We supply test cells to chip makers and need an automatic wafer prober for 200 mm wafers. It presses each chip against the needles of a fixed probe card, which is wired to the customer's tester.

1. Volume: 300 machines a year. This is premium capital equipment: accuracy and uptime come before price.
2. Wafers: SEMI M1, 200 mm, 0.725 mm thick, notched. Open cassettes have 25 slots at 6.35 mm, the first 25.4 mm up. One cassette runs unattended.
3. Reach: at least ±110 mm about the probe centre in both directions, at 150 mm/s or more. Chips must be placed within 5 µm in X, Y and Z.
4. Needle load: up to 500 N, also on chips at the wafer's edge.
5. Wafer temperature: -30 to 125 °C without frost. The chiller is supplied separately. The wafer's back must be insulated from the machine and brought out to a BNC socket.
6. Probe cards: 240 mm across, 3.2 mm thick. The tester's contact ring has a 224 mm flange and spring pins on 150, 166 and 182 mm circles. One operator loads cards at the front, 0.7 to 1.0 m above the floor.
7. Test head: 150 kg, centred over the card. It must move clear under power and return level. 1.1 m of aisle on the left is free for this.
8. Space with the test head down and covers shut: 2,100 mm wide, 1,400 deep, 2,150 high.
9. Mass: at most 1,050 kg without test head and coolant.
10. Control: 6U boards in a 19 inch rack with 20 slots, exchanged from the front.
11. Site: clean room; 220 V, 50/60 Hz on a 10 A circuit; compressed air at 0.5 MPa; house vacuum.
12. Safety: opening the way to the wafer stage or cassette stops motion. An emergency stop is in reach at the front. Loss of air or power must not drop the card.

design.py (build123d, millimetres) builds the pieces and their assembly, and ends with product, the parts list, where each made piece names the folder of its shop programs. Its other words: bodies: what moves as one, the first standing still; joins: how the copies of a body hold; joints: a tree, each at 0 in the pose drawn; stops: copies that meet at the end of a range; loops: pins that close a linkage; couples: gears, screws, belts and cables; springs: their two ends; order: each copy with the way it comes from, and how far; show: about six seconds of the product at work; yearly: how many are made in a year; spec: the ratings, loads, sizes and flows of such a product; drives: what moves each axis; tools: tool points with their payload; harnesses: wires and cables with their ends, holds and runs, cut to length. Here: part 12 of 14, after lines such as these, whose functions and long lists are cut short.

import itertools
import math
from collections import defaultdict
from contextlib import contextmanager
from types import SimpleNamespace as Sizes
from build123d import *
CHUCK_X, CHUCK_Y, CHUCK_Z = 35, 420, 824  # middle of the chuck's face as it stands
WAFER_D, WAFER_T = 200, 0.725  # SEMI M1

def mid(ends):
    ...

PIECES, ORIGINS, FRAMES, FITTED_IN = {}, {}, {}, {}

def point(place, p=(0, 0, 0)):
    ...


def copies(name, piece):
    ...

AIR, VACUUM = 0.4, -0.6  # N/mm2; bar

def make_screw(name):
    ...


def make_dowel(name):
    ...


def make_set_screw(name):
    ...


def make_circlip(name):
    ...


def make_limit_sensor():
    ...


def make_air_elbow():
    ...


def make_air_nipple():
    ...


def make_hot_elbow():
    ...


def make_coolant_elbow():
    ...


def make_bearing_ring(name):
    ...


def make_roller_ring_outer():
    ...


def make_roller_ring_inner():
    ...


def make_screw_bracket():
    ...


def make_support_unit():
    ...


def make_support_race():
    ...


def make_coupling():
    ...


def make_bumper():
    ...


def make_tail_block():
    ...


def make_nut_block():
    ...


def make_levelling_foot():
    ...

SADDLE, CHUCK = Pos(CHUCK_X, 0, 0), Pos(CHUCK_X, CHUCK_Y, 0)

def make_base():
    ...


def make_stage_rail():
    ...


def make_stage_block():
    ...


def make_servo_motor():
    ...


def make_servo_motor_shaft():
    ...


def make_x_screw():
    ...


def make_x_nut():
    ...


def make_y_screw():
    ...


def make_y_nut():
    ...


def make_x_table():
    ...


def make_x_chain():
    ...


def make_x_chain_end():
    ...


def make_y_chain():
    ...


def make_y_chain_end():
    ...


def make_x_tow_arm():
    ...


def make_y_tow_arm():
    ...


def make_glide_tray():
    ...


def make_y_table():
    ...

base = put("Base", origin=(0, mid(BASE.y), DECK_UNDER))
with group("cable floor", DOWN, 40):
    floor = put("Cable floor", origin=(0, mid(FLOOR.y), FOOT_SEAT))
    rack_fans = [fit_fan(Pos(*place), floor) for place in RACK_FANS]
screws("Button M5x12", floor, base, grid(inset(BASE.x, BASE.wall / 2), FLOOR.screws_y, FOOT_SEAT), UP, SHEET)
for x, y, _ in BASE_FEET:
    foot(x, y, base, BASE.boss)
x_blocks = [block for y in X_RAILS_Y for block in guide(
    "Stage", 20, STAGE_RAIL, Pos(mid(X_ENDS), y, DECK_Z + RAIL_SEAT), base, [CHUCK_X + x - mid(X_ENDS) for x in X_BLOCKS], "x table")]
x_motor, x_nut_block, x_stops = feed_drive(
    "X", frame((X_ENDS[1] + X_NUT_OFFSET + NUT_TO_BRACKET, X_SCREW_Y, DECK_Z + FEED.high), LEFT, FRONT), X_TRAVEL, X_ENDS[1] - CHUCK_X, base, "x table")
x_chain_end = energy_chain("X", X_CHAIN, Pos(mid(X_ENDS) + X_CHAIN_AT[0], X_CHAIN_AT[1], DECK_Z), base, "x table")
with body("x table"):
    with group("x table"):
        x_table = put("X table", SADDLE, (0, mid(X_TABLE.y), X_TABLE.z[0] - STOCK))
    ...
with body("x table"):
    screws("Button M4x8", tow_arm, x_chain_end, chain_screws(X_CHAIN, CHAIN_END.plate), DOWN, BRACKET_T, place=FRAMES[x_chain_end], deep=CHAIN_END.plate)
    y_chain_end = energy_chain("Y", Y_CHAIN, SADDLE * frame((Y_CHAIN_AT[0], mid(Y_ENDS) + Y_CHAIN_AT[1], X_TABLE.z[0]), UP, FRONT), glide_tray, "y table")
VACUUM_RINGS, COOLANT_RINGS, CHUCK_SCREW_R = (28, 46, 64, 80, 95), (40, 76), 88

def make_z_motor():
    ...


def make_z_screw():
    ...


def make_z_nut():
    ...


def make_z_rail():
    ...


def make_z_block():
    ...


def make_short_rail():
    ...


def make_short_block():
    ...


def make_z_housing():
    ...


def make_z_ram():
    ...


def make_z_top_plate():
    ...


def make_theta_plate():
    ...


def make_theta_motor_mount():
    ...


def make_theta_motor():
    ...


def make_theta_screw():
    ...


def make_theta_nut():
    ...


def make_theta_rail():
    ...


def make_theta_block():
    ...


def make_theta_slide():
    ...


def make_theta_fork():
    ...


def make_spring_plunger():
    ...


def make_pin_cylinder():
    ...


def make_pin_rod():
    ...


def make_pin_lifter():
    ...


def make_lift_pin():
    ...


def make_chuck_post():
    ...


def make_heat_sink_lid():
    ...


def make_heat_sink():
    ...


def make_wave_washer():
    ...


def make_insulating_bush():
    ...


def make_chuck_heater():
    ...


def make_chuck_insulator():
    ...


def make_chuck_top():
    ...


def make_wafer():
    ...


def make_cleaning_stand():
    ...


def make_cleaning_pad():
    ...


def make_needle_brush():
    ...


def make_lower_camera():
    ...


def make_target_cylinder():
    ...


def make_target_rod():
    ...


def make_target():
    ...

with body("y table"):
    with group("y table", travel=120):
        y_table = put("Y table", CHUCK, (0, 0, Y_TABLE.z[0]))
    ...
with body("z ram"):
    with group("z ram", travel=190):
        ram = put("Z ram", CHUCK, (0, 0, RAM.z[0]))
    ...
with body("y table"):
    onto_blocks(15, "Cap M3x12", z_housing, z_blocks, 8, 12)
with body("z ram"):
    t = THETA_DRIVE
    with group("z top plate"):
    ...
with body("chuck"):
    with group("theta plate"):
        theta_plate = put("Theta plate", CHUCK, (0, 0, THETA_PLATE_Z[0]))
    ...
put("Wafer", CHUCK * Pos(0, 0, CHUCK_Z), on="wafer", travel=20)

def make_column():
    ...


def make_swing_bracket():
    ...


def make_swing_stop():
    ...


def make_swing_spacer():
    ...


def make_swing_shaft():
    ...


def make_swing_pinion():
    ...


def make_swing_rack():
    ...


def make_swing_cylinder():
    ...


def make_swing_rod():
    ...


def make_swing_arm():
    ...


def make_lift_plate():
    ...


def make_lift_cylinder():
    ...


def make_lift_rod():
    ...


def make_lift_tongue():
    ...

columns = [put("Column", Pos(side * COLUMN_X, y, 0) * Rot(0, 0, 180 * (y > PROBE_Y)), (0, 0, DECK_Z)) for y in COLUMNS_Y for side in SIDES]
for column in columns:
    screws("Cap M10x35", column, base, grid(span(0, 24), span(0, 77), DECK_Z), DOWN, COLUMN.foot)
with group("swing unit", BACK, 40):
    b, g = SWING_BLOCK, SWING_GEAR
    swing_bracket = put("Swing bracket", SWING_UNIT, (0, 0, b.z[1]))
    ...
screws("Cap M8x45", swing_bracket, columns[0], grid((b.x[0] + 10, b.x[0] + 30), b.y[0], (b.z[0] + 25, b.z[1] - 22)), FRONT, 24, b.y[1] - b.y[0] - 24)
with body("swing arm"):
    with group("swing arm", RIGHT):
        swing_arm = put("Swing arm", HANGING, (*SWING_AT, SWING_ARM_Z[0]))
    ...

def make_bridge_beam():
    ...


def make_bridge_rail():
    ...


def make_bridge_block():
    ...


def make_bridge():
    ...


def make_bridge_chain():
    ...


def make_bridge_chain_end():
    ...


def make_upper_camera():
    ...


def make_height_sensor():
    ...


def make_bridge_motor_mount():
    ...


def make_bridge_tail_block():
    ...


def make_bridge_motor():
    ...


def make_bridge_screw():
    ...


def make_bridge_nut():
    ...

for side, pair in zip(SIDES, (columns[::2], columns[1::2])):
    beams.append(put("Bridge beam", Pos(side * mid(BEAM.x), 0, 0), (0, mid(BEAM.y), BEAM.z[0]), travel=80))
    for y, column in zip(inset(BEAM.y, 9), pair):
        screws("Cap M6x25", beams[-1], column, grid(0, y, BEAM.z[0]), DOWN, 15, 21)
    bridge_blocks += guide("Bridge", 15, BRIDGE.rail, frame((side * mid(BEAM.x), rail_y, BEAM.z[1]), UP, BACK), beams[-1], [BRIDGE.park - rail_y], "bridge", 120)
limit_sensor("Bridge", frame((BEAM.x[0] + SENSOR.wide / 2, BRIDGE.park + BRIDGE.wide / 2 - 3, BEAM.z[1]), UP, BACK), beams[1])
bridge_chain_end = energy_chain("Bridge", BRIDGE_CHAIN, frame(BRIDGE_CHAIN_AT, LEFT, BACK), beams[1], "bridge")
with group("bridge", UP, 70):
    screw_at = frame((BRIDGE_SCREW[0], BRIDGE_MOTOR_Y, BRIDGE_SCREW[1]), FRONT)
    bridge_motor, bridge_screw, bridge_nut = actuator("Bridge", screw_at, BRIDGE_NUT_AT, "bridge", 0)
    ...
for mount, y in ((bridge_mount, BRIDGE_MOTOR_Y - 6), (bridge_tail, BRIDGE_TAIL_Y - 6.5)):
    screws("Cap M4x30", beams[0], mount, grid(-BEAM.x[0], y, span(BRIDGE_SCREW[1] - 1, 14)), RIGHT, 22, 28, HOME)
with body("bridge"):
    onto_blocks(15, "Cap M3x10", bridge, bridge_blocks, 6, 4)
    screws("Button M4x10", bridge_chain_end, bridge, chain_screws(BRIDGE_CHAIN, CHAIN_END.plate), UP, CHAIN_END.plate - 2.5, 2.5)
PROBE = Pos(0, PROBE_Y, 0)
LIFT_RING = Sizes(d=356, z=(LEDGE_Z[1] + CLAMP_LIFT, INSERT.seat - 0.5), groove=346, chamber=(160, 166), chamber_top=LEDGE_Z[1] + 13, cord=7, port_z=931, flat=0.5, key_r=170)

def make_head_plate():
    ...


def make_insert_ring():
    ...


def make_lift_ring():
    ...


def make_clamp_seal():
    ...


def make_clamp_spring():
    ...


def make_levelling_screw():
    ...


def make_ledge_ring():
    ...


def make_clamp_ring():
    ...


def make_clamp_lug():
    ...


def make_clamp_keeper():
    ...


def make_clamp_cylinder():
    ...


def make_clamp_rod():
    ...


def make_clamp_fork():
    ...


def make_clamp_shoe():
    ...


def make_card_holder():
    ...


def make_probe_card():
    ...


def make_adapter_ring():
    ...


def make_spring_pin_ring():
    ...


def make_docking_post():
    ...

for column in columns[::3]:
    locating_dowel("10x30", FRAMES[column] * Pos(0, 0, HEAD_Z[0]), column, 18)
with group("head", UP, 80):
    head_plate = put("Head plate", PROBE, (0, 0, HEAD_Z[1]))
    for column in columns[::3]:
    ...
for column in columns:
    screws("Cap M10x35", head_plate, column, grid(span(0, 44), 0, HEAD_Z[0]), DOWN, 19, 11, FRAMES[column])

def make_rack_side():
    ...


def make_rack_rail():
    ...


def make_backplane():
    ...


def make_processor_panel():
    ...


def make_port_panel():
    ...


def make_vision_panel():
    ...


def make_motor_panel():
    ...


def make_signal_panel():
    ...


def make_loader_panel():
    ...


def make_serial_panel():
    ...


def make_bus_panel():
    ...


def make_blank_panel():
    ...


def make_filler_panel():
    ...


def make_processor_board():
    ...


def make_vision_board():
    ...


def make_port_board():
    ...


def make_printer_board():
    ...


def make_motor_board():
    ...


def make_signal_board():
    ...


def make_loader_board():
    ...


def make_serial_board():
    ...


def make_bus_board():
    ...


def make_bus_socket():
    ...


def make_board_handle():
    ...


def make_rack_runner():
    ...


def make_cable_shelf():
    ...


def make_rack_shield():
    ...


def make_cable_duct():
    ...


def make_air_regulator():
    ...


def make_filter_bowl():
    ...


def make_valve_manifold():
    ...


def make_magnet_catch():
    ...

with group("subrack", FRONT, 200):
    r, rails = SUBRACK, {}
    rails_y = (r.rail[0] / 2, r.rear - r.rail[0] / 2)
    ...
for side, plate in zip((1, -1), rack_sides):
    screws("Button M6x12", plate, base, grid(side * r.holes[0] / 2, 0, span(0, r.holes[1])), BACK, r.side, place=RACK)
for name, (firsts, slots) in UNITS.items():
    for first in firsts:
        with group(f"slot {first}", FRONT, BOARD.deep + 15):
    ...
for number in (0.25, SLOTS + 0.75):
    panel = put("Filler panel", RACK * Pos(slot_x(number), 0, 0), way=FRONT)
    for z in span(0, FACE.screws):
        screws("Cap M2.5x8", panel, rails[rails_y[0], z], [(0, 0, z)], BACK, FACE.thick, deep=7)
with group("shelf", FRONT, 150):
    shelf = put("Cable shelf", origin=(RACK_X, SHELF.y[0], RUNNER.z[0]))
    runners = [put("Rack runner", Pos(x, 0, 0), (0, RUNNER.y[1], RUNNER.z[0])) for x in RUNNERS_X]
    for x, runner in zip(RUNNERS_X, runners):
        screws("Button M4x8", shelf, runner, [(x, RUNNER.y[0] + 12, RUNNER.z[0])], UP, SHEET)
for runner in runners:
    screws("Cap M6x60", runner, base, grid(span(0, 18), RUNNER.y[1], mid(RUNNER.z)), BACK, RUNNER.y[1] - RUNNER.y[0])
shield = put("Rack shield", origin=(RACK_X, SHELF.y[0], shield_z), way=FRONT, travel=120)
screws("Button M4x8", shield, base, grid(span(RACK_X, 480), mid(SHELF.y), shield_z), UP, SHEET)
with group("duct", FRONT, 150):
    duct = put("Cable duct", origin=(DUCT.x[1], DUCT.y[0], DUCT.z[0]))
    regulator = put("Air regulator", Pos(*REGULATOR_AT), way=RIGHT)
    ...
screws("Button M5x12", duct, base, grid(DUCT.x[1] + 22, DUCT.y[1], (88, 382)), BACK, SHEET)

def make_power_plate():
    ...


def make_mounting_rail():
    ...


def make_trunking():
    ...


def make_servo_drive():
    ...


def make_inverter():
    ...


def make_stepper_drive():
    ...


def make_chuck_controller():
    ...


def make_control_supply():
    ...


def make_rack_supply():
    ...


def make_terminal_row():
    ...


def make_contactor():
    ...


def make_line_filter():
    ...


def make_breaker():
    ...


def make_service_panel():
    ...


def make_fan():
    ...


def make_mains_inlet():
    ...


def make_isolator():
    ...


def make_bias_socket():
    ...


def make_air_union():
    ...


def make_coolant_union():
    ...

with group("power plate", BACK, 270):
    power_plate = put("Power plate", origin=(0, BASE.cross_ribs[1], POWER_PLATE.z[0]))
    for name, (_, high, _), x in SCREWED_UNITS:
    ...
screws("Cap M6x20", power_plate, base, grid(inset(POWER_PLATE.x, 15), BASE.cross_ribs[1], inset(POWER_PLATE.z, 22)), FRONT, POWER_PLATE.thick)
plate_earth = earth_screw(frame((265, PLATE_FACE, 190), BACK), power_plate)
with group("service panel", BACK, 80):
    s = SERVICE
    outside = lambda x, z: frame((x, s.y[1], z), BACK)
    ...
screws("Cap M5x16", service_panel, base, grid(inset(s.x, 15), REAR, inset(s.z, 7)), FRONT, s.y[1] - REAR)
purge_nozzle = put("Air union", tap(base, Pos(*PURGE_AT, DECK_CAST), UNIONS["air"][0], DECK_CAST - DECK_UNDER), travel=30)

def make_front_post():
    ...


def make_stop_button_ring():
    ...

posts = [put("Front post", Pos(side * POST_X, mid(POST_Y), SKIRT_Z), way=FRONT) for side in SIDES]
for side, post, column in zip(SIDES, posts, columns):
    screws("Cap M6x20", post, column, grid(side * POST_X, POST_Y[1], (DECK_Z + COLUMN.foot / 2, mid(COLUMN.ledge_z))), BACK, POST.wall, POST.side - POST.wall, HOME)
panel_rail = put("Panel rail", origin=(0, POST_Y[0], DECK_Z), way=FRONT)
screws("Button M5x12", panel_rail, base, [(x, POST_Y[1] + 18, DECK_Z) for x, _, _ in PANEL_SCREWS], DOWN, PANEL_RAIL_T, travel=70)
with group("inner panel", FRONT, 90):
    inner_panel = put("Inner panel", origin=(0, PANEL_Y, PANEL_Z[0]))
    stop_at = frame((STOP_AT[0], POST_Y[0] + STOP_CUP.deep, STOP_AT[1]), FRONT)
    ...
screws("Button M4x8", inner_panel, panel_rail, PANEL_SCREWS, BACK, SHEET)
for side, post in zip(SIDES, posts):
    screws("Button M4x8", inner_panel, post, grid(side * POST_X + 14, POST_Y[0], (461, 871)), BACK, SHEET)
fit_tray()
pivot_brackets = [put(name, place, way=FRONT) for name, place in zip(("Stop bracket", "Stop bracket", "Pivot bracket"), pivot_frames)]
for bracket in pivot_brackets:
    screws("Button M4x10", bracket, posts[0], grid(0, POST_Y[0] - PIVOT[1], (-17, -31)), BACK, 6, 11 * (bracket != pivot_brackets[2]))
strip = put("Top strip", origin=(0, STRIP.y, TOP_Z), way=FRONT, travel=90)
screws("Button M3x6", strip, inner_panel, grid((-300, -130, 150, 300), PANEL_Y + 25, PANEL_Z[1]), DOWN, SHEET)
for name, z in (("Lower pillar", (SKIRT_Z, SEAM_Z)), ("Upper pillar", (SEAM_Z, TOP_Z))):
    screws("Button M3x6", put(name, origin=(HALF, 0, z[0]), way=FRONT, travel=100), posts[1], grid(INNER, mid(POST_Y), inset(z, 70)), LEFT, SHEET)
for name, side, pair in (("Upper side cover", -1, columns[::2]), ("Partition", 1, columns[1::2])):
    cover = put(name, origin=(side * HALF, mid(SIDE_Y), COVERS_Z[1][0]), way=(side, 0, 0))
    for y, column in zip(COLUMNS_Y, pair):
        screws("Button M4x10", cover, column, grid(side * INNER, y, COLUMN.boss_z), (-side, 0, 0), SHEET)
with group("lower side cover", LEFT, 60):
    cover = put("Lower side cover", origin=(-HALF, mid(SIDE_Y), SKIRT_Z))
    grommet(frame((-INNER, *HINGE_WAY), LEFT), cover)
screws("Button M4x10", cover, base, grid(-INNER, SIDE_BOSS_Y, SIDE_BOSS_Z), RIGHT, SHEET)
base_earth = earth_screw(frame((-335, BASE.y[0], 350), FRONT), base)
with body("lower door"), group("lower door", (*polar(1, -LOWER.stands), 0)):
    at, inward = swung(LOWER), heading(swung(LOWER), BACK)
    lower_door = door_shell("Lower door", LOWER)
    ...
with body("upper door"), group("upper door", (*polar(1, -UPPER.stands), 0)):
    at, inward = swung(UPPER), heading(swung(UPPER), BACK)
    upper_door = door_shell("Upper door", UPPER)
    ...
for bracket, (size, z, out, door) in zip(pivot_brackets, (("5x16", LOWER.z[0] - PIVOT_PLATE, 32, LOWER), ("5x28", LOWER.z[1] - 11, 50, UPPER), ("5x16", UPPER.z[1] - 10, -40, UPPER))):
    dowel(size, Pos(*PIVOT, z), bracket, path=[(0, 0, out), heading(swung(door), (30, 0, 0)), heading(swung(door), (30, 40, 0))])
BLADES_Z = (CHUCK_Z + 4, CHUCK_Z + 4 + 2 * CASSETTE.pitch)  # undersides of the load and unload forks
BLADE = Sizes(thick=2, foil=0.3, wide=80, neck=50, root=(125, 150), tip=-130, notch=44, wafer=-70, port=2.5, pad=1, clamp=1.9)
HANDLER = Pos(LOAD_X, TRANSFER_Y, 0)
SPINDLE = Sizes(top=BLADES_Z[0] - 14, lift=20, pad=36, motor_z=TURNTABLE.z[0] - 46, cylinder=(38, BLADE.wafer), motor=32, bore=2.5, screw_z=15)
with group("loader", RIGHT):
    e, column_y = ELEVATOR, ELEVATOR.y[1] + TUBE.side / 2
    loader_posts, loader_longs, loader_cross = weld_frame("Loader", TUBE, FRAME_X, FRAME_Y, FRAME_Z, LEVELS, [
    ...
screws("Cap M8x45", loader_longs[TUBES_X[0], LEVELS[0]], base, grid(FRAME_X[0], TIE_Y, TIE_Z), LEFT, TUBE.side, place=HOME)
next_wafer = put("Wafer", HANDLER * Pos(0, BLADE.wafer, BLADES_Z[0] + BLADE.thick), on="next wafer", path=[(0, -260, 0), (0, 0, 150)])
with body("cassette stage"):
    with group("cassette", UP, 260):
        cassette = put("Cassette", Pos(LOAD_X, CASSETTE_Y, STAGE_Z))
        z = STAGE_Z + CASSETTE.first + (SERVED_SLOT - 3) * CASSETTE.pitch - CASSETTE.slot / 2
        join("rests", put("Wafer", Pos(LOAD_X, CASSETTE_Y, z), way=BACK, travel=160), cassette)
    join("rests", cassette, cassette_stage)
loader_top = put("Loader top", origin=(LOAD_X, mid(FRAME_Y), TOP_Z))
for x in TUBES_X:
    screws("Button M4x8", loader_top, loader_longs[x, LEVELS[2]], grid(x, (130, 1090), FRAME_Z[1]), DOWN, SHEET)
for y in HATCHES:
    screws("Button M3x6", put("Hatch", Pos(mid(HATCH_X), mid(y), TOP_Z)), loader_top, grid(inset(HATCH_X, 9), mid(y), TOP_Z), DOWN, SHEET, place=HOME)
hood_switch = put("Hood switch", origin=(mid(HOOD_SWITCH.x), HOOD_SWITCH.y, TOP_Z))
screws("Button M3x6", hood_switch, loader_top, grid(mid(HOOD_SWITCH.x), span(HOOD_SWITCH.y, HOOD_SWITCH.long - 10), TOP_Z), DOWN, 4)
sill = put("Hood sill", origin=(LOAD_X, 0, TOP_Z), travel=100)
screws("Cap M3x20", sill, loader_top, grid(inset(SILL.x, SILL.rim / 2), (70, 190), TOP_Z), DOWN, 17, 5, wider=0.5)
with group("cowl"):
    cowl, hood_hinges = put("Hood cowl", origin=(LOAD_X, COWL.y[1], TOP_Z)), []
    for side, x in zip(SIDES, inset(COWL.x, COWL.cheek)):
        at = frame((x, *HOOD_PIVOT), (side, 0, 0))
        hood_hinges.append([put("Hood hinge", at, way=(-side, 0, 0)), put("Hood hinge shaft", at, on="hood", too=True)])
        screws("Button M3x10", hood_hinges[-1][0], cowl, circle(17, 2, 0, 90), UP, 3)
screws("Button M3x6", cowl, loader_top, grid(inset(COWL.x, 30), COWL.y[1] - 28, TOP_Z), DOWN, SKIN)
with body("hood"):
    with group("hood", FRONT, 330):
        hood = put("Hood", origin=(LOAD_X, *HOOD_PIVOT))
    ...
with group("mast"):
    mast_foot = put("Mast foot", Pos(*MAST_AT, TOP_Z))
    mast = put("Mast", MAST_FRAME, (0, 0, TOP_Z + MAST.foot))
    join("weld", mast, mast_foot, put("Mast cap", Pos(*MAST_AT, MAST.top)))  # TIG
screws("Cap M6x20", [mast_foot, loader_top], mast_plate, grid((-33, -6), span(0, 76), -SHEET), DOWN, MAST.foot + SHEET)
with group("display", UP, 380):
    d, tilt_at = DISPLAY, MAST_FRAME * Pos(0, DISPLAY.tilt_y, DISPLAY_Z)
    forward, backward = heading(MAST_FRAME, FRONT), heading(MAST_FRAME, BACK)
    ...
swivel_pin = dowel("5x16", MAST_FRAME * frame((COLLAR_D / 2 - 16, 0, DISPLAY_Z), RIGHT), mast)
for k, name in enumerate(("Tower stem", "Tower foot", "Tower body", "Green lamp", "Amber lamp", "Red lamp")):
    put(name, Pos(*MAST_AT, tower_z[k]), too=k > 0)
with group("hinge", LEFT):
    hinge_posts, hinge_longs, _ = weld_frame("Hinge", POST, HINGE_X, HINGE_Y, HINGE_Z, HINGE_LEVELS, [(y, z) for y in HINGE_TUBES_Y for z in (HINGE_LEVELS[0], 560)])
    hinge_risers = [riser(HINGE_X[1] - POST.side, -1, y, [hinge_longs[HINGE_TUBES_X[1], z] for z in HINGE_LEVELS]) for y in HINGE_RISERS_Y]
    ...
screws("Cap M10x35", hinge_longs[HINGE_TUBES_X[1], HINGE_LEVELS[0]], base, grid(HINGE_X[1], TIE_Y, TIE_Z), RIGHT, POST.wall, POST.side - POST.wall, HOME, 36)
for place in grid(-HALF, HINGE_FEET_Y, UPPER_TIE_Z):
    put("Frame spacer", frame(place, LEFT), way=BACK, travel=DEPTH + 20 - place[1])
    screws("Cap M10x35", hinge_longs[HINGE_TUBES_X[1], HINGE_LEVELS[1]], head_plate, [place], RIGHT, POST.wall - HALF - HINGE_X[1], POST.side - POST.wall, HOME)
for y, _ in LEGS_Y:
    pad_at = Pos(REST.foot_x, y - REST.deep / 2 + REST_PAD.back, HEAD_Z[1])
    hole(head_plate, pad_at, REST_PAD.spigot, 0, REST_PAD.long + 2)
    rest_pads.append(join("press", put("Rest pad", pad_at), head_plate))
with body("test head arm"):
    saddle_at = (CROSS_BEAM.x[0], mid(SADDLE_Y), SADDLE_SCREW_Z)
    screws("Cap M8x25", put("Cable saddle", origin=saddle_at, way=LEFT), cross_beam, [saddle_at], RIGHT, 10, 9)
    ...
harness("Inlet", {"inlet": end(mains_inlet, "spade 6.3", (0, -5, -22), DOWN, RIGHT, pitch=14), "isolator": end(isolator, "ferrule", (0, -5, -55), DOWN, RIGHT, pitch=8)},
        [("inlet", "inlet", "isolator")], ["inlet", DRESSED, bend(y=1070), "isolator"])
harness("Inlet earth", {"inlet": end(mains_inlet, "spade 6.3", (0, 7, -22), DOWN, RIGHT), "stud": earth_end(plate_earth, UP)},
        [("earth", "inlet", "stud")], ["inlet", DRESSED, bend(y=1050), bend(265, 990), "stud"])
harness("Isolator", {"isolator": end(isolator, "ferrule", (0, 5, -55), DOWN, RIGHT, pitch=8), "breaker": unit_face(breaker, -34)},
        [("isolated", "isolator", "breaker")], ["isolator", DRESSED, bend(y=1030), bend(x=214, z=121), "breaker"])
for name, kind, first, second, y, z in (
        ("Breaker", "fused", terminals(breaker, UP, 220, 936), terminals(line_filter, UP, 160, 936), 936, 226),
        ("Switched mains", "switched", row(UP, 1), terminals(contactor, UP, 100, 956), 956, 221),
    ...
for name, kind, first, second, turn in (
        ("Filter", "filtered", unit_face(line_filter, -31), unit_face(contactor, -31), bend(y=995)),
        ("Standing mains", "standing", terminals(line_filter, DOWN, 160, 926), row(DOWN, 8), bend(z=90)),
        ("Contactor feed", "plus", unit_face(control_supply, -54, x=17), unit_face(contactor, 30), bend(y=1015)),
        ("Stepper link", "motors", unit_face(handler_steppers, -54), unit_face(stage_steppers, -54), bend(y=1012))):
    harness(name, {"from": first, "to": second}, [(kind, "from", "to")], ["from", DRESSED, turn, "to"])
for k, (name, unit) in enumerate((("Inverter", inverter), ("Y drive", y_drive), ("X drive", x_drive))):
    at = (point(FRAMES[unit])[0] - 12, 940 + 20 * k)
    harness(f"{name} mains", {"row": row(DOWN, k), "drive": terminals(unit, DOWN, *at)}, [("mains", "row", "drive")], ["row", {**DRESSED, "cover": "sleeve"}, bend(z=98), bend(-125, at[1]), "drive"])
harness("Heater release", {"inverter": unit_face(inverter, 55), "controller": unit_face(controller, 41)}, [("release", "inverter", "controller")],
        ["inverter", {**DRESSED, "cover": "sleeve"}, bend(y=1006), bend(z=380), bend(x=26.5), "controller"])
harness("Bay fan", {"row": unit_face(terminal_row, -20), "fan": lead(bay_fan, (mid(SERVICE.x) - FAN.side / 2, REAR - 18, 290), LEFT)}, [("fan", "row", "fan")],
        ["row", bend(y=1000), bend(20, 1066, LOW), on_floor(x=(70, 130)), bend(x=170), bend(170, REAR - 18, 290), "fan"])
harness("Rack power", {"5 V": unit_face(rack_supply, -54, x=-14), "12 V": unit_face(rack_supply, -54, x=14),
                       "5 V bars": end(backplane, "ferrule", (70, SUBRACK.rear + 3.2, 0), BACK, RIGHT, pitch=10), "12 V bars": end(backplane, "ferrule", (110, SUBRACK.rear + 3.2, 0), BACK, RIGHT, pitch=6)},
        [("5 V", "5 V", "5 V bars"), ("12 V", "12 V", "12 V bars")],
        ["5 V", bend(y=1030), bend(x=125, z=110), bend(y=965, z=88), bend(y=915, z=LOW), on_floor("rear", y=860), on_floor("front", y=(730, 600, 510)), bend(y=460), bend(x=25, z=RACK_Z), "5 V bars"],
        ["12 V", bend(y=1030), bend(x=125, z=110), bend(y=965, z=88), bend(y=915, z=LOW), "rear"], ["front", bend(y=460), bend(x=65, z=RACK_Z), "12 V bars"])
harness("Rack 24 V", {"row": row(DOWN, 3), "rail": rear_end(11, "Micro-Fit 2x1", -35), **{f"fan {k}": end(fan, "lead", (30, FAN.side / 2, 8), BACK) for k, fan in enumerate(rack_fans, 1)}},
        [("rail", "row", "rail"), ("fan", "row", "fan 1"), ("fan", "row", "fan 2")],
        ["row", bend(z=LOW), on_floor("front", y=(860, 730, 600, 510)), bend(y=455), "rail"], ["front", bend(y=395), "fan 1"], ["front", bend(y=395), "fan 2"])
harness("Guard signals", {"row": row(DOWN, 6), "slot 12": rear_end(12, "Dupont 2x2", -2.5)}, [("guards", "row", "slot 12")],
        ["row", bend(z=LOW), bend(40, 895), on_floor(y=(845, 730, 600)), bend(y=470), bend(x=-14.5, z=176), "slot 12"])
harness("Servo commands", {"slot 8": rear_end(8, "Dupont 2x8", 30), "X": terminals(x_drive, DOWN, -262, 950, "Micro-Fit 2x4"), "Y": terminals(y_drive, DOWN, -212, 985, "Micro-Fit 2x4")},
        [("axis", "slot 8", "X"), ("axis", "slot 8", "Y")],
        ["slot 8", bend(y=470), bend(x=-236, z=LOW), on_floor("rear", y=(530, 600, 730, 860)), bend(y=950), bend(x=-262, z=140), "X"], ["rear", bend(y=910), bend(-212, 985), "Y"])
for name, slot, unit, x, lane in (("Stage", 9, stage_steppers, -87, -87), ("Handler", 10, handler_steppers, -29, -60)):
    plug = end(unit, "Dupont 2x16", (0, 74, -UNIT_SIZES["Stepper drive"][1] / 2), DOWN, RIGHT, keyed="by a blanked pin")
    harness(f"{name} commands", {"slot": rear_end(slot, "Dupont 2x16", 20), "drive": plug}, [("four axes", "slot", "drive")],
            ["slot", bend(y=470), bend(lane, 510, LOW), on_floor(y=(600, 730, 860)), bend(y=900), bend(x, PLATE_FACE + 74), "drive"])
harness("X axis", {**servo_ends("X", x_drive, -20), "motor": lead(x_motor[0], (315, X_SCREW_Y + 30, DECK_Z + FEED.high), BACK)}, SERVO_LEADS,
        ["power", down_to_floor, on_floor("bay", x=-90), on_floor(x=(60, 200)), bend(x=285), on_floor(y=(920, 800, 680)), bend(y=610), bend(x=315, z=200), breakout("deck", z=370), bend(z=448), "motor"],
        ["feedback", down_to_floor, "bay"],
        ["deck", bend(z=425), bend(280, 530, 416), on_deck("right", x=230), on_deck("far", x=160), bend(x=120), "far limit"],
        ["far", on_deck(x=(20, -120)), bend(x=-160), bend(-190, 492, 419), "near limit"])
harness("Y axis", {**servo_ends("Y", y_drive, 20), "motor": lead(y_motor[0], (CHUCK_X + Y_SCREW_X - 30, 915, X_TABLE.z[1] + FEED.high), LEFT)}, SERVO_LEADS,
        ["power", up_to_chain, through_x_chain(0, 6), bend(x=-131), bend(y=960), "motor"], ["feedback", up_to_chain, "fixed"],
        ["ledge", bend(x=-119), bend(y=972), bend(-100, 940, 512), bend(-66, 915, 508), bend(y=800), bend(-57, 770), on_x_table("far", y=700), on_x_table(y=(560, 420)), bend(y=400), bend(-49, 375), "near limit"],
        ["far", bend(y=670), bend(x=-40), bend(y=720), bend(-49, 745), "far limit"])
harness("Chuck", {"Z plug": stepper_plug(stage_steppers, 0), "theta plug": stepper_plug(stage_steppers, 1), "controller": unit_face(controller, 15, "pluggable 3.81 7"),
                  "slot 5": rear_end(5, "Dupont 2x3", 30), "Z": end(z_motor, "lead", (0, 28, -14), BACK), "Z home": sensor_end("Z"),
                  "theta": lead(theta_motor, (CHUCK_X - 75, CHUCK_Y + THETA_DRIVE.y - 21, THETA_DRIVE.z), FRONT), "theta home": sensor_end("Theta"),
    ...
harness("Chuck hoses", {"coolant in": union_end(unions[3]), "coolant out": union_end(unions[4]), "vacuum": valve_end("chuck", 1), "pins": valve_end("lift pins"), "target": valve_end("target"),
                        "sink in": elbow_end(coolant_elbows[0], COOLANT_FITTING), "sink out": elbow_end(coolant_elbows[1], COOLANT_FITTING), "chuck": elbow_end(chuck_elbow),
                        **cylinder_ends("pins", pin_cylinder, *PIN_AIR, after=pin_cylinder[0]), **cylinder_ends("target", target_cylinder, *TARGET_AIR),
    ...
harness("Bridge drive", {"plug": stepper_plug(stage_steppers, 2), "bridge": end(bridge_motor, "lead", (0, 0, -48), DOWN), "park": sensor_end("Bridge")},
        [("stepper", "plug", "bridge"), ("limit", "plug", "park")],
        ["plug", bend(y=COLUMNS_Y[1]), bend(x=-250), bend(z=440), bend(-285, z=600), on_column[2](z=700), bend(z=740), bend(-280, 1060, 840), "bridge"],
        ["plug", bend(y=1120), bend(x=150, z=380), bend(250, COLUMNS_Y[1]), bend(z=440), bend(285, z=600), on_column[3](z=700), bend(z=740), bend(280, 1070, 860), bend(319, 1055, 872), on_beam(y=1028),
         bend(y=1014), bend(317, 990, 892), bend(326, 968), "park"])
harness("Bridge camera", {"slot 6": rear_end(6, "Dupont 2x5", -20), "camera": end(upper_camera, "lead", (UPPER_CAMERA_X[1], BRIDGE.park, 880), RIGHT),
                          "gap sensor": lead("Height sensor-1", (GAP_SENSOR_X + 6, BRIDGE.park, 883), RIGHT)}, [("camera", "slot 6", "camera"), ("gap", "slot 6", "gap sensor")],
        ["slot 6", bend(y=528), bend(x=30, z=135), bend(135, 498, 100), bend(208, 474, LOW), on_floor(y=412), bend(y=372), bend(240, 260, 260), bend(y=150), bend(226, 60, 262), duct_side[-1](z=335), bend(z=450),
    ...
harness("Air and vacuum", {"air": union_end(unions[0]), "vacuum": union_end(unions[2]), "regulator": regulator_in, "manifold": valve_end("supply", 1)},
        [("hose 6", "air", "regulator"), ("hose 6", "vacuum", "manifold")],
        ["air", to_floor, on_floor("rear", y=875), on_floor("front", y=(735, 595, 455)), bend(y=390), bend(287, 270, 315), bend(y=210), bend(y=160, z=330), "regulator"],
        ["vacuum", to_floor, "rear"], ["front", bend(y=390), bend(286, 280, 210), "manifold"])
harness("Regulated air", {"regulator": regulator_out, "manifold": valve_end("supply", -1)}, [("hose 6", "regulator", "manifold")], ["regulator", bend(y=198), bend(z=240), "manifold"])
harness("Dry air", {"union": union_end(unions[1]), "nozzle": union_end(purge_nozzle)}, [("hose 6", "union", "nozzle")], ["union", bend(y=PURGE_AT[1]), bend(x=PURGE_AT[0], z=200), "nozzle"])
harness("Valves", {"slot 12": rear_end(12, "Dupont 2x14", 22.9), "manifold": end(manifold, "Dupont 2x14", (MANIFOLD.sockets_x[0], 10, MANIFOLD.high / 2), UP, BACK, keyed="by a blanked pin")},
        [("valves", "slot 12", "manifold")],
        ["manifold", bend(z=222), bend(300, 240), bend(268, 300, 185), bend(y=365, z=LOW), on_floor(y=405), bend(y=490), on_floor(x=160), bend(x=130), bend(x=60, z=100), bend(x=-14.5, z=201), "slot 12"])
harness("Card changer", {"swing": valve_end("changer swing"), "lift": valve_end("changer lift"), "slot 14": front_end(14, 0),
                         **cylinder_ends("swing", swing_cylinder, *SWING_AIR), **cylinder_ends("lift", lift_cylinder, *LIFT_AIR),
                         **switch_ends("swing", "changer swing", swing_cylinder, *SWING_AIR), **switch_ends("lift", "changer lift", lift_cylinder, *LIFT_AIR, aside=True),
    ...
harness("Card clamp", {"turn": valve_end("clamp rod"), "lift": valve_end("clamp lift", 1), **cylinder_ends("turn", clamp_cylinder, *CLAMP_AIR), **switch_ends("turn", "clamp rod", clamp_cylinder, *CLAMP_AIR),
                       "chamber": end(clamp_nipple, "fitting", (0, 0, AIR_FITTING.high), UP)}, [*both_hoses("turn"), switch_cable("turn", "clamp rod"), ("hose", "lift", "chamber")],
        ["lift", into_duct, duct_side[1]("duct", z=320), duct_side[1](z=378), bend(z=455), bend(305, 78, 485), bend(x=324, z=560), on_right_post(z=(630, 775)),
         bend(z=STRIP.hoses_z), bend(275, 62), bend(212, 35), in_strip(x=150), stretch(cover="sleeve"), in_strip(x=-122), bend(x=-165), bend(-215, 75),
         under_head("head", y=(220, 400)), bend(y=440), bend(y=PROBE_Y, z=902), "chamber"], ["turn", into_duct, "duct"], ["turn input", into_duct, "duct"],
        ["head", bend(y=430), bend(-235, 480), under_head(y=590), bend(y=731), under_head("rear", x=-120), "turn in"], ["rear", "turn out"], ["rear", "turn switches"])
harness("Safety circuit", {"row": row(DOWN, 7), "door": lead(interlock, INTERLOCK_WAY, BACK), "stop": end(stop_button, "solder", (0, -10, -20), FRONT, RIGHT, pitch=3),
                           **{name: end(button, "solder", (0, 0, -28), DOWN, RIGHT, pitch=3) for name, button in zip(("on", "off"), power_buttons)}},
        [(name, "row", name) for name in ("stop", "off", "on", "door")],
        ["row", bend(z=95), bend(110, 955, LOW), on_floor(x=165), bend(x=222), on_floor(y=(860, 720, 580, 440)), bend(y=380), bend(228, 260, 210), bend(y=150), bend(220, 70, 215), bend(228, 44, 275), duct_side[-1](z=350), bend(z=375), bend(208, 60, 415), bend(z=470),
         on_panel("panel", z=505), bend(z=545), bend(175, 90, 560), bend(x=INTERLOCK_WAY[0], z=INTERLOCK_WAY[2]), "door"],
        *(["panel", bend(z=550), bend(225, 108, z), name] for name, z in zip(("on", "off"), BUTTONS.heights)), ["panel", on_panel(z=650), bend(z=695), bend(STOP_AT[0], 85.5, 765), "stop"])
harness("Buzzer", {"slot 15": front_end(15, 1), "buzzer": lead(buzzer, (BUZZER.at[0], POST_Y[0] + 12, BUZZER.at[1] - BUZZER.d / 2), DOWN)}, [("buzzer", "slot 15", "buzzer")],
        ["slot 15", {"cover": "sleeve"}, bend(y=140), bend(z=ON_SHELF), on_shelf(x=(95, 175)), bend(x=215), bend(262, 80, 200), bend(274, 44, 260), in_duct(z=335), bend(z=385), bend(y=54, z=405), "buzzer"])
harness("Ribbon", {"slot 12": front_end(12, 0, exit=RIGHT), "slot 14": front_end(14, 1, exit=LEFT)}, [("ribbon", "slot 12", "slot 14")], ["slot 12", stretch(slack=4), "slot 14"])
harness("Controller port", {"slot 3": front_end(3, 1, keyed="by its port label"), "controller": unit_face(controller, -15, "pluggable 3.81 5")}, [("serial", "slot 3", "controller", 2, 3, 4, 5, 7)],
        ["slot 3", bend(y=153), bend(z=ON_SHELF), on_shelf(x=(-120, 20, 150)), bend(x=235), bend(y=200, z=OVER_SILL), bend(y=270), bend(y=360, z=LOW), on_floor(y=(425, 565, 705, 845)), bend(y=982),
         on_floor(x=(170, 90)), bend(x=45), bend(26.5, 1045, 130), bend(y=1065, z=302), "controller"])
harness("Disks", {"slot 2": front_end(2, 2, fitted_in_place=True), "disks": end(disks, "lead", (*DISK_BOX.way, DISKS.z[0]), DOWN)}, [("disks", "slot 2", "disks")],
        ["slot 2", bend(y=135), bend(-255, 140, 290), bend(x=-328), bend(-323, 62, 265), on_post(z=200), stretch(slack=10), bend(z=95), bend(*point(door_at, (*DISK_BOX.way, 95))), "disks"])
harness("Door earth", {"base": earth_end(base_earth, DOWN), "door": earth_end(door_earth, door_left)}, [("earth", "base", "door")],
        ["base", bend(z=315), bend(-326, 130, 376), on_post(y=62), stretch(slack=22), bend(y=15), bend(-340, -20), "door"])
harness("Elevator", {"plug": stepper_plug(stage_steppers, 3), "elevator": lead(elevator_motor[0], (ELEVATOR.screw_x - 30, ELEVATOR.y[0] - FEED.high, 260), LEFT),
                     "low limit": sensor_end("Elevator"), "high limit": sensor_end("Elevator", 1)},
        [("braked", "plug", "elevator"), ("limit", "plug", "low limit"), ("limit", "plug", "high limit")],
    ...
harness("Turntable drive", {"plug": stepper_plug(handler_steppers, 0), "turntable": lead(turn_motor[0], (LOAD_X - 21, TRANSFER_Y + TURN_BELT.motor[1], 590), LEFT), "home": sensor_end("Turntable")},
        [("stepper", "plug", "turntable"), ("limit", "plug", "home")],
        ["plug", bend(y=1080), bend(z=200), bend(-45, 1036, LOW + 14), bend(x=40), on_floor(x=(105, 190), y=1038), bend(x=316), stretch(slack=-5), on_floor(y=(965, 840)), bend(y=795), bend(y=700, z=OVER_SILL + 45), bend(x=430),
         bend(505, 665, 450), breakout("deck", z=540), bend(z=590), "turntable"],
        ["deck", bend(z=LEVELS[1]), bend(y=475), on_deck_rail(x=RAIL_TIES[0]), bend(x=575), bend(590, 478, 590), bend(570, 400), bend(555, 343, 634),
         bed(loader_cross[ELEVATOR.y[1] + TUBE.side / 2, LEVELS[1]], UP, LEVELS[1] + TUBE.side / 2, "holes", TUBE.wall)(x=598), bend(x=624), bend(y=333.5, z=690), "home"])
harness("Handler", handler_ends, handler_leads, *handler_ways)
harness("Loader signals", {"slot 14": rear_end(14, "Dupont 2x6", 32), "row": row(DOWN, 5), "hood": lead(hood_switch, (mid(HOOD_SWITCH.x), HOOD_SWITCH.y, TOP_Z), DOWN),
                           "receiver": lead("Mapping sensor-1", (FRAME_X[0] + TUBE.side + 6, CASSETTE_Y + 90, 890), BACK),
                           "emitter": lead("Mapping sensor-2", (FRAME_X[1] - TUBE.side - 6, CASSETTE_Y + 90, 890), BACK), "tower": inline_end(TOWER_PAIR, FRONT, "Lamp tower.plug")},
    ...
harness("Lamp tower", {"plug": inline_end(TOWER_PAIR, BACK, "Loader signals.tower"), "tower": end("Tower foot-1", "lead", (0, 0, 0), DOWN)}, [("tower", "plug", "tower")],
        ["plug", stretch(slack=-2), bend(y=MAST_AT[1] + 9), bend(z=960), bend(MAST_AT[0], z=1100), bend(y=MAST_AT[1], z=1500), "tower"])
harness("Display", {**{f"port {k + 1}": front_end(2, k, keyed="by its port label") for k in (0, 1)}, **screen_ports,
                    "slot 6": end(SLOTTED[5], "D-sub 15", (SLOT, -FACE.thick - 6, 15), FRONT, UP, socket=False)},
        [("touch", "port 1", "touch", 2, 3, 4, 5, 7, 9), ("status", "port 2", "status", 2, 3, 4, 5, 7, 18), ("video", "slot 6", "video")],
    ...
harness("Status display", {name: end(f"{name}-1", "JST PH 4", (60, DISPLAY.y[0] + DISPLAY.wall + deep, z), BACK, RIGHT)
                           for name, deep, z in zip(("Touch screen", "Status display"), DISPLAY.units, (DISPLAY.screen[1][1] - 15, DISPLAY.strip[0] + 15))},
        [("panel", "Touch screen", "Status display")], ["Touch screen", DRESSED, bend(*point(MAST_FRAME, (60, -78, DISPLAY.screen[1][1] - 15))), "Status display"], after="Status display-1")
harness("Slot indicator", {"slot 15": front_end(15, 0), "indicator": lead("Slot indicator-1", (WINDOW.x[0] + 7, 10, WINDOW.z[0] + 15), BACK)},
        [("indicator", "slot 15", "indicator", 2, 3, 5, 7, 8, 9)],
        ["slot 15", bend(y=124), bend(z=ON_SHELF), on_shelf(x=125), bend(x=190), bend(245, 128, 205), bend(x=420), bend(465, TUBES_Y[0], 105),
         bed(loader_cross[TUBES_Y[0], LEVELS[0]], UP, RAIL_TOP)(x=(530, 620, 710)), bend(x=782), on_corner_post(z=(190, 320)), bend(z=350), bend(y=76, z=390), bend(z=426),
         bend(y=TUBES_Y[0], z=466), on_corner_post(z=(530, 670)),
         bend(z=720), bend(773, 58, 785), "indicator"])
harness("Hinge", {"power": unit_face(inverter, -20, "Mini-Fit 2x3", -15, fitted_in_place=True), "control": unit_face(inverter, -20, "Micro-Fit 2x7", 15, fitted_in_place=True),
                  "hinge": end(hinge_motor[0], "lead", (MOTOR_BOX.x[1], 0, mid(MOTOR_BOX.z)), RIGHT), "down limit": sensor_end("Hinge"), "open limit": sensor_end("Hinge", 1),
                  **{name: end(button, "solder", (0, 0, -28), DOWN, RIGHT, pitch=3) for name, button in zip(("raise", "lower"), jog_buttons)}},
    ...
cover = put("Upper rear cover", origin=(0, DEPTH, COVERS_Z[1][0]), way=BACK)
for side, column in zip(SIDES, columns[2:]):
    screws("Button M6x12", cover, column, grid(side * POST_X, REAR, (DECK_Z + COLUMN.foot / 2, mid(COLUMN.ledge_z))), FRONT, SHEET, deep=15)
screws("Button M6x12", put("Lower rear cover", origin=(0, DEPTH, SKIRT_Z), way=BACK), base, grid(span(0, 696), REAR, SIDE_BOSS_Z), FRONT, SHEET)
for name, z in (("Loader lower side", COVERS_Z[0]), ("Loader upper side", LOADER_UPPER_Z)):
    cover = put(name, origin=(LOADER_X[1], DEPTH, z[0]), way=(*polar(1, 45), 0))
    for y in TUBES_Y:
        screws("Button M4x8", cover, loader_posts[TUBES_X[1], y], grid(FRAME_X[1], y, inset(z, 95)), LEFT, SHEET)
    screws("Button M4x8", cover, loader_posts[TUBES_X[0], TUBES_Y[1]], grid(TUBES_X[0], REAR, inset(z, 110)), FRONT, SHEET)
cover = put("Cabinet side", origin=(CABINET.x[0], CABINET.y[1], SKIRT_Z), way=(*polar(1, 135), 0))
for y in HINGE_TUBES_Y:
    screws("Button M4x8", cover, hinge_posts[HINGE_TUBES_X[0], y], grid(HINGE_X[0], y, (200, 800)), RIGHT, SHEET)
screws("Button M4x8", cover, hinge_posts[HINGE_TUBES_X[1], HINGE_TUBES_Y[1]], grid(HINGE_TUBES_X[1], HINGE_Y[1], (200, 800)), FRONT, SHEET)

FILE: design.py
def flow(medium, bar, inlet, outlet, clear):
    return {"of": medium, "bar": bar, "in": point(FRAMES[inlet], (0, 0, 2)), "out": outlet, "bore": clear}


SPEC = {
    "grams": 870000,
    "volts": 220, "watts": 1500, "bar": 10 * AIR, "wafer": WAFER_D, "range_c": [-40, 150],
    "mates": [[chuck_stack[-1], "wafer chuck 200"], [cassette, "wafer slots 200"], ["Wafer-1", "wafer 200"], ["Partition-1", "slit 200 low"], [rack_sides[0], "rack 19"]],
    "flows": [
        flow("air", 10 * AIR, clamp_nipple, point(PROBE, (-mid(LIFT_RING.chamber), 0, LIFT_RING.chamber_top + 1)), 2),
        flow("fluorinated coolant", 3, coolant_elbows[0], point(FRAMES[coolant_elbows[1]], (0, 0, 2)), 5),
        flow("vacuum", VACUUM, chuck_elbow, point(CHUCK, (-VACUUM_RINGS[0], 0, CHUCK_Z - 1.5)), 1),
        flow("vacuum", VACUUM, spindle_elbow, point(HANDLER, (0, BLADE.wafer, SPINDLE.top - 3)), 2),
        *(flow("vacuum", VACUUM, elbow, point(HANDLER, ((BLADE.wide + BLADE.notch) / 4, BLADE.wafer + 25, z + 1.2)), 0.5) for elbow, z in zip(fork_elbows, BLADES_Z))],
}

if __name__ == "__main__":
    assembly = Compound(children=[
        *copies("Base", make_base()),  # Base
        *copies("Levelling foot", make_levelling_foot()),  # Levelling foot
        *copies("Stage rail", make_stage_rail()),  # Stage rail
        *copies("Cap screw M5x20", make_screw("Cap screw M5x20")),  # Cap screw M5x20
        *copies("Stage block", make_stage_block()),  # Stage block
        *copies("Limit sensor", make_limit_sensor()),  # Limit sensor
        *copies("Cap screw M3x10", make_screw("Cap screw M3x10")),  # Cap screw M3x10
        *copies("Screw bracket", make_screw_bracket()),  # Screw bracket
        *copies("Support unit", make_support_unit()),  # Support unit
        *copies("Support race", make_support_race()),  # Support race
        *copies("Cap screw M4x16", make_screw("Cap screw M4x16")),  # Cap screw M4x16
        *copies("Bumper", make_bumper()),  # Bumper
        *copies("X screw", make_x_screw()),  # X screw
        *copies("X nut", make_x_nut()),  # X nut
        *copies("Nut block", make_nut_block()),  # Nut block
        *copies("Coupling", make_coupling()),  # Coupling
        *copies("Servo motor", make_servo_motor()),  # Servo motor
        *copies("Servo motor shaft", make_servo_motor_shaft()),  # Servo motor shaft
        *copies("Cap screw M5x16", make_screw("Cap screw M5x16")),  # Cap screw M5x16
        *copies("Tail block", make_tail_block()),  # Tail block
        *copies("Bearing 6000 outer", make_bearing_ring("Bearing 6000 outer")),  # Bearing 6000 outer
        *copies("Bearing 6000 inner", make_bearing_ring("Bearing 6000 inner")),  # Bearing 6000 inner
        *copies("Circlip 10", make_circlip("Circlip 10")),  # Circlip 10
        *copies("Cap screw M6x25", make_screw("Cap screw M6x25")),  # Cap screw M6x25
        *copies("X table", make_x_table()),  # X table
        *copies("Glide tray", make_glide_tray()),  # Glide tray
        *copies("Button screw M5x12", make_screw("Button screw M5x12")),  # Button screw M5x12
        *copies("Cap screw M6x20", make_screw("Cap screw M6x20")),  # Cap screw M6x20
        *copies("Y screw", make_y_screw()),  # Y screw
        *copies("Y nut", make_y_nut()),  # Y nut
        *copies("X chain", make_x_chain()),  # X chain
        *copies("X chain end", make_x_chain_end()),  # X chain end
        *copies("Button screw M4x10", make_screw("Button screw M4x10")),  # Button screw M4x10
        *copies("X tow arm", make_x_tow_arm()),  # X tow arm
        *copies("Button screw M4x8", make_screw("Button screw M4x8")),  # Button screw M4x8
        *copies("Y chain", make_y_chain()),  # Y chain
        *copies("Y chain end", make_y_chain_end()),  # Y chain end
        *copies("Y table", make_y_table()),  # Y table
        *copies("Z motor", make_z_motor()),  # Z motor
        *copies("Z screw", make_z_screw()),  # Z screw
        *copies("Z nut", make_z_nut()),  # Z nut
        *copies("Y tow arm", make_y_tow_arm()),  # Y tow arm
        *copies("Z housing", make_z_housing()),  # Z housing
        *copies("Cap screw M8x25", make_screw("Cap screw M8x25")),  # Cap screw M8x25
        *copies("Z ram", make_z_ram()),  # Z ram
        *copies("Z rail", make_z_rail()),  # Z rail
        *copies("Z block", make_z_block()),  # Z block
        *copies("Short rail", make_short_rail()),  # Short rail
        *copies("Cap screw M3x12", make_screw("Cap screw M3x12")),  # Cap screw M3x12
        *copies("Short block", make_short_block()),  # Short block
        *copies("Cap screw M4x30", make_screw("Cap screw M4x30")),  # Cap screw M4x30
        *copies("Z top plate", make_z_top_plate()),  # Z top plate
        *copies("Theta rail", make_theta_rail()),  # Theta rail
        *copies("Theta block", make_theta_block()),  # Theta block
        *copies("Theta slide", make_theta_slide()),  # Theta slide
        *copies("Cap screw M3x30", make_screw("Cap screw M3x30")),  # Cap screw M3x30
        *copies("Theta motor mount", make_theta_motor_mount()),  # Theta motor mount
        *copies("Theta motor", make_theta_motor()),  # Theta motor
        *copies("Theta screw", make_theta_screw()),  # Theta screw
        *copies("Theta nut", make_theta_nut()),  # Theta nut
        *copies("Cleaning stand", make_cleaning_stand()),  # Cleaning stand
        *copies("Cleaning pad", make_cleaning_pad()),  # Cleaning pad
        *copies("Needle brush", make_needle_brush()),  # Needle brush
        *copies("Lower camera", make_lower_camera()),  # Lower camera
        *copies("Target cylinder", make_target_cylinder()),  # Target cylinder
        *copies("Target rod", make_target_rod()),  # Target rod
        *copies("Cap screw M2x10", make_screw("Cap screw M2x10")),  # Cap screw M2x10
        *copies("Target", make_target()),  # Target
        *copies("Roller ring outer", make_roller_ring_outer()),  # Roller ring outer
        *copies("Roller ring inner", make_roller_ring_inner()),  # Roller ring inner
        *copies("Theta plate", make_theta_plate()),  # Theta plate
        *copies("Dowel 6x40", make_dowel("Dowel 6x40")),  # Dowel 6x40
        *copies("Pin cylinder", make_pin_cylinder()),  # Pin cylinder
        *copies("Pin rod", make_pin_rod()),  # Pin rod
        *copies("Pin lifter", make_pin_lifter()),  # Pin lifter
        *copies("Button screw M3x10", make_screw("Button screw M3x10")),  # Button screw M3x10
        *copies("Lift pin", make_lift_pin()),  # Lift pin
        *copies("Theta fork", make_theta_fork()),  # Theta fork
        *copies("Spring plunger", make_spring_plunger()),  # Spring plunger
        *copies("Chuck post", make_chuck_post()),  # Chuck post
        *copies("Heat sink lid", make_heat_sink_lid()),  # Heat sink lid
        *copies("Heat sink", make_heat_sink()),  # Heat sink
        *copies("Coolant elbow", make_coolant_elbow()),  # Coolant elbow
        *copies("Hot elbow", make_hot_elbow()),  # Hot elbow
        *copies("Cap screw M5x50", make_screw("Cap screw M5x50")),  # Cap screw M5x50
        *copies("Chuck heater", make_chuck_heater()),  # Chuck heater
        *copies("Chuck insulator", make_chuck_insulator()),  # Chuck insulator
        *copies("Chuck top", make_chuck_top()),  # Chuck top
        *copies("Wave washer", make_wave_washer()),  # Wave washer
        *copies("Insulating bush", make_insulating_bush()),  # Insulating bush
        *copies("Air elbow", make_air_elbow()),  # Air elbow
        *copies("Wafer", make_wafer()),  # Wafer
        *copies("Column", make_column()),  # Column
        *copies("Cap screw M10x35", make_screw("Cap screw M10x35")),  # Cap screw M10x35
        *copies("Swing bracket", make_swing_bracket()),  # Swing bracket
        *copies("Bearing 6004 outer", make_bearing_ring("Bearing 6004 outer")),  # Bearing 6004 outer
        *copies("Bearing 6004 inner", make_bearing_ring("Bearing 6004 inner")),  # Bearing 6004 inner
        *copies("Swing spacer", make_swing_spacer()),  # Swing spacer
        *copies("Swing stop", make_swing_stop()),  # Swing stop
        *copies("Set screw M5x6", make_set_screw("Set screw M5x6")),  # Set screw M5x6
        *copies("Swing shaft", make_swing_shaft()),  # Swing shaft
        *copies("Swing pinion", make_swing_pinion()),  # Swing pinion
        *copies("Swing rack", make_swing_rack()),  # Swing rack
        *copies("Swing cylinder", make_swing_cylinder()),  # Swing cylinder
        *copies("Swing rod", make_swing_rod()),  # Swing rod
        *copies("Cap screw M5x75", make_screw("Cap screw M5x75")),  # Cap screw M5x75
        *copies("Swing arm", make_swing_arm()),  # Swing arm
        *copies("Lift plate", make_lift_plate()),  # Lift plate
        *copies("Lift cylinder", make_lift_cylinder()),  # Lift cylinder
        *copies("Lift rod", make_lift_rod()),  # Lift rod
        *copies("Lift tongue", make_lift_tongue()),  # Lift tongue
        *copies("Bridge beam", make_bridge_beam()),  # Bridge beam
        *copies("Bridge rail", make_bridge_rail()),  # Bridge rail
        *copies("Bridge block", make_bridge_block()),  # Bridge block
        *copies("Bridge chain", make_bridge_chain()),  # Bridge chain
        *copies("Bridge chain end", make_bridge_chain_end()),  # Bridge chain end
        *copies("Bridge motor", make_bridge_motor()),  # Bridge motor
        *copies("Bridge screw", make_bridge_screw()),  # Bridge screw
        *copies("Bridge nut", make_bridge_nut()),  # Bridge nut
        *copies("Bridge motor mount", make_bridge_motor_mount()),  # Bridge motor mount
        *copies("Bridge", make_bridge()),  # Bridge
        *copies("Upper camera", make_upper_camera()),  # Upper camera
        *copies("Height sensor", make_height_sensor()),  # Height sensor
        *copies("Bearing 626 outer", make_bearing_ring("Bearing 626 outer")),  # Bearing 626 outer
        *copies("Bearing 626 inner", make_bearing_ring("Bearing 626 inner")),  # Bearing 626 inner
        *copies("Bridge tail block", make_bridge_tail_block()),  # Bridge tail block
        *copies("Dowel 10x30", make_dowel("Dowel 10x30")),  # Dowel 10x30
        *copies("Head plate", make_head_plate()),  # Head plate
        *copies("Insert ring", make_insert_ring()),  # Insert ring
        *copies("Lift ring", make_lift_ring()),  # Lift ring
        *copies("Air nipple", make_air_nipple()),  # Air nipple
        *copies("Dowel 5x16", make_dowel("Dowel 5x16")),  # Dowel 5x16
        *copies("Clamp ring", make_clamp_ring()),  # Clamp ring
        *copies("Clamp lug", make_clamp_lug()),  # Clamp lug
        *copies("Clamp keeper", make_clamp_keeper()),  # Clamp keeper
        *copies("Cap screw M4x12", make_screw("Cap screw M4x12")),  # Cap screw M4x12
        *copies("Clamp shoe", make_clamp_shoe()),  # Clamp shoe
        *copies("Clamp seal", make_clamp_seal()),  # Clamp seal
        *copies("Ledge ring", make_ledge_ring()),  # Ledge ring
        *copies("Levelling screw", make_levelling_screw()),  # Levelling screw
        *copies("Clamp spring", make_clamp_spring()),  # Clamp spring
        *copies("Clamp cylinder", make_clamp_cylinder()),  # Clamp cylinder
        *copies("Clamp rod", make_clamp_rod()),  # Clamp rod
        *copies("Clamp fork", make_clamp_fork()),  # Clamp fork
        *copies("Docking post", make_docking_post()),  # Docking post
        *copies("Adapter ring", make_adapter_ring()),  # Adapter ring
        *copies("Spring pin ring", make_spring_pin_ring()),  # Spring pin ring
        *copies("Card holder", make_card_holder()),  # Card holder
        *copies("Probe card", make_probe_card()),  # Probe card
        *copies("Button screw M3x6", make_screw("Button screw M3x6")),  # Button screw M3x6
        *copies("Rack side", make_rack_side()),  # Rack side
        *copies("Rack rail", make_rack_rail()),  # Rack rail
        *copies("Backplane", make_backplane()),  # Backplane
        *copies("Cap screw M2.5x8", make_screw("Cap screw M2.5x8")),  # Cap screw M2.5x8
        *copies("Button screw M6x12", make_screw("Button screw M6x12")),  # Button screw M6x12
        *copies("Processor panel", make_processor_panel()),  # Processor panel
        *copies("Board handle", make_board_handle()),  # Board handle
        *copies("Processor board", make_processor_board()),  # Processor board
        *copies("Port panel", make_port_panel()),  # Port panel
        *copies("Printer board", make_printer_board()),  # Printer board
        *copies("Bus socket", make_bus_socket()),  # Bus socket
        *copies("Port board", make_port_board()),  # Port board
        *copies("Vision panel", make_vision_panel()),  # Vision panel
        *copies("Vision board", make_vision_board()),  # Vision board
        *copies("Motor panel", make_motor_panel()),  # Motor panel
        *copies("Motor board", make_motor_board()),  # Motor board
        *copies("Signal panel", make_signal_panel()),  # Signal panel
        *copies("Signal board", make_signal_board()),  # Signal board
        *copies("Loader panel", make_loader_panel()),  # Loader panel
        *copies("Loader board", make_loader_board()),  # Loader board
        *copies("Serial panel", make_serial_panel()),  # Serial panel
        *copies("Serial board", make_serial_board()),  # Serial board
        *copies("Bus panel", make_bus_panel()),  # Bus panel
        *copies("Bus board", make_bus_board()),  # Bus board
        *copies("Blank panel", make_blank_panel()),  # Blank panel
        *copies("Filler panel", make_filler_panel()),  # Filler panel
        *copies("Cable shelf", make_cable_shelf()),  # Cable shelf
        *copies("Rack runner", make_rack_runner()),  # Rack runner
        *copies("Cap screw M6x60", make_screw("Cap screw M6x60")),  # Cap screw M6x60
        *copies("Rack shield", make_rack_shield()),  # Rack shield
        *copies("Cable duct", make_cable_duct()),  # Cable duct
        *copies("Air regulator", make_air_regulator()),  # Air regulator
        *copies("Filter bowl", make_filter_bowl()),  # Filter bowl
        *copies("Valve manifold", make_valve_manifold()),  # Valve manifold
        *copies("Cap screw M3x20", make_screw("Cap screw M3x20")),  # Cap screw M3x20
        *copies("Magnet catch", make_magnet_catch()),  # Magnet catch
        *copies("Power plate", make_power_plate()),  # Power plate
        *copies("Servo drive", make_servo_drive()),  # Servo drive
        *copies("Inverter", make_inverter()),  # Inverter
        *copies("Trunking", make_trunking()),  # Trunking
        *copies("Mounting rail", make_mounting_rail()),  # Mounting rail
        *copies("Stepper drive", make_stepper_drive()),  # Stepper drive
        *copies("Chuck controller", make_chuck_controller()),  # Chuck controller
        *copies("Control supply", make_control_supply()),  # Control supply
        *copies("Rack supply", make_rack_supply()),  # Rack supply
        *copies("Terminal row", make_terminal_row()),  # Terminal row
        *copies("Contactor", make_contactor()),  # Contactor
        *copies("Line filter", make_line_filter()),  # Line filter
        *copies("Breaker", make_breaker()),  # Breaker
        *copies("Service panel", make_service_panel()),  # Service panel
        *copies("Fan", make_fan()),  # Fan
        *copies("Mains inlet", make_mains_inlet()),  # Mains inlet
        *copies("Isolator", make_isolator()),  # Isolator
        *copies("Stop button ring", make_stop_button_ring()),  # Stop button ring
        *copies("Air union", make_air_union()),  # Air union
        *copies("Bias socket", make_bias_socket()),  # Bias socket
        *copies("Coolant union", make_coolant_union()),  # Coolant union
        *copies("Front post", make_front_post()),  # Front post
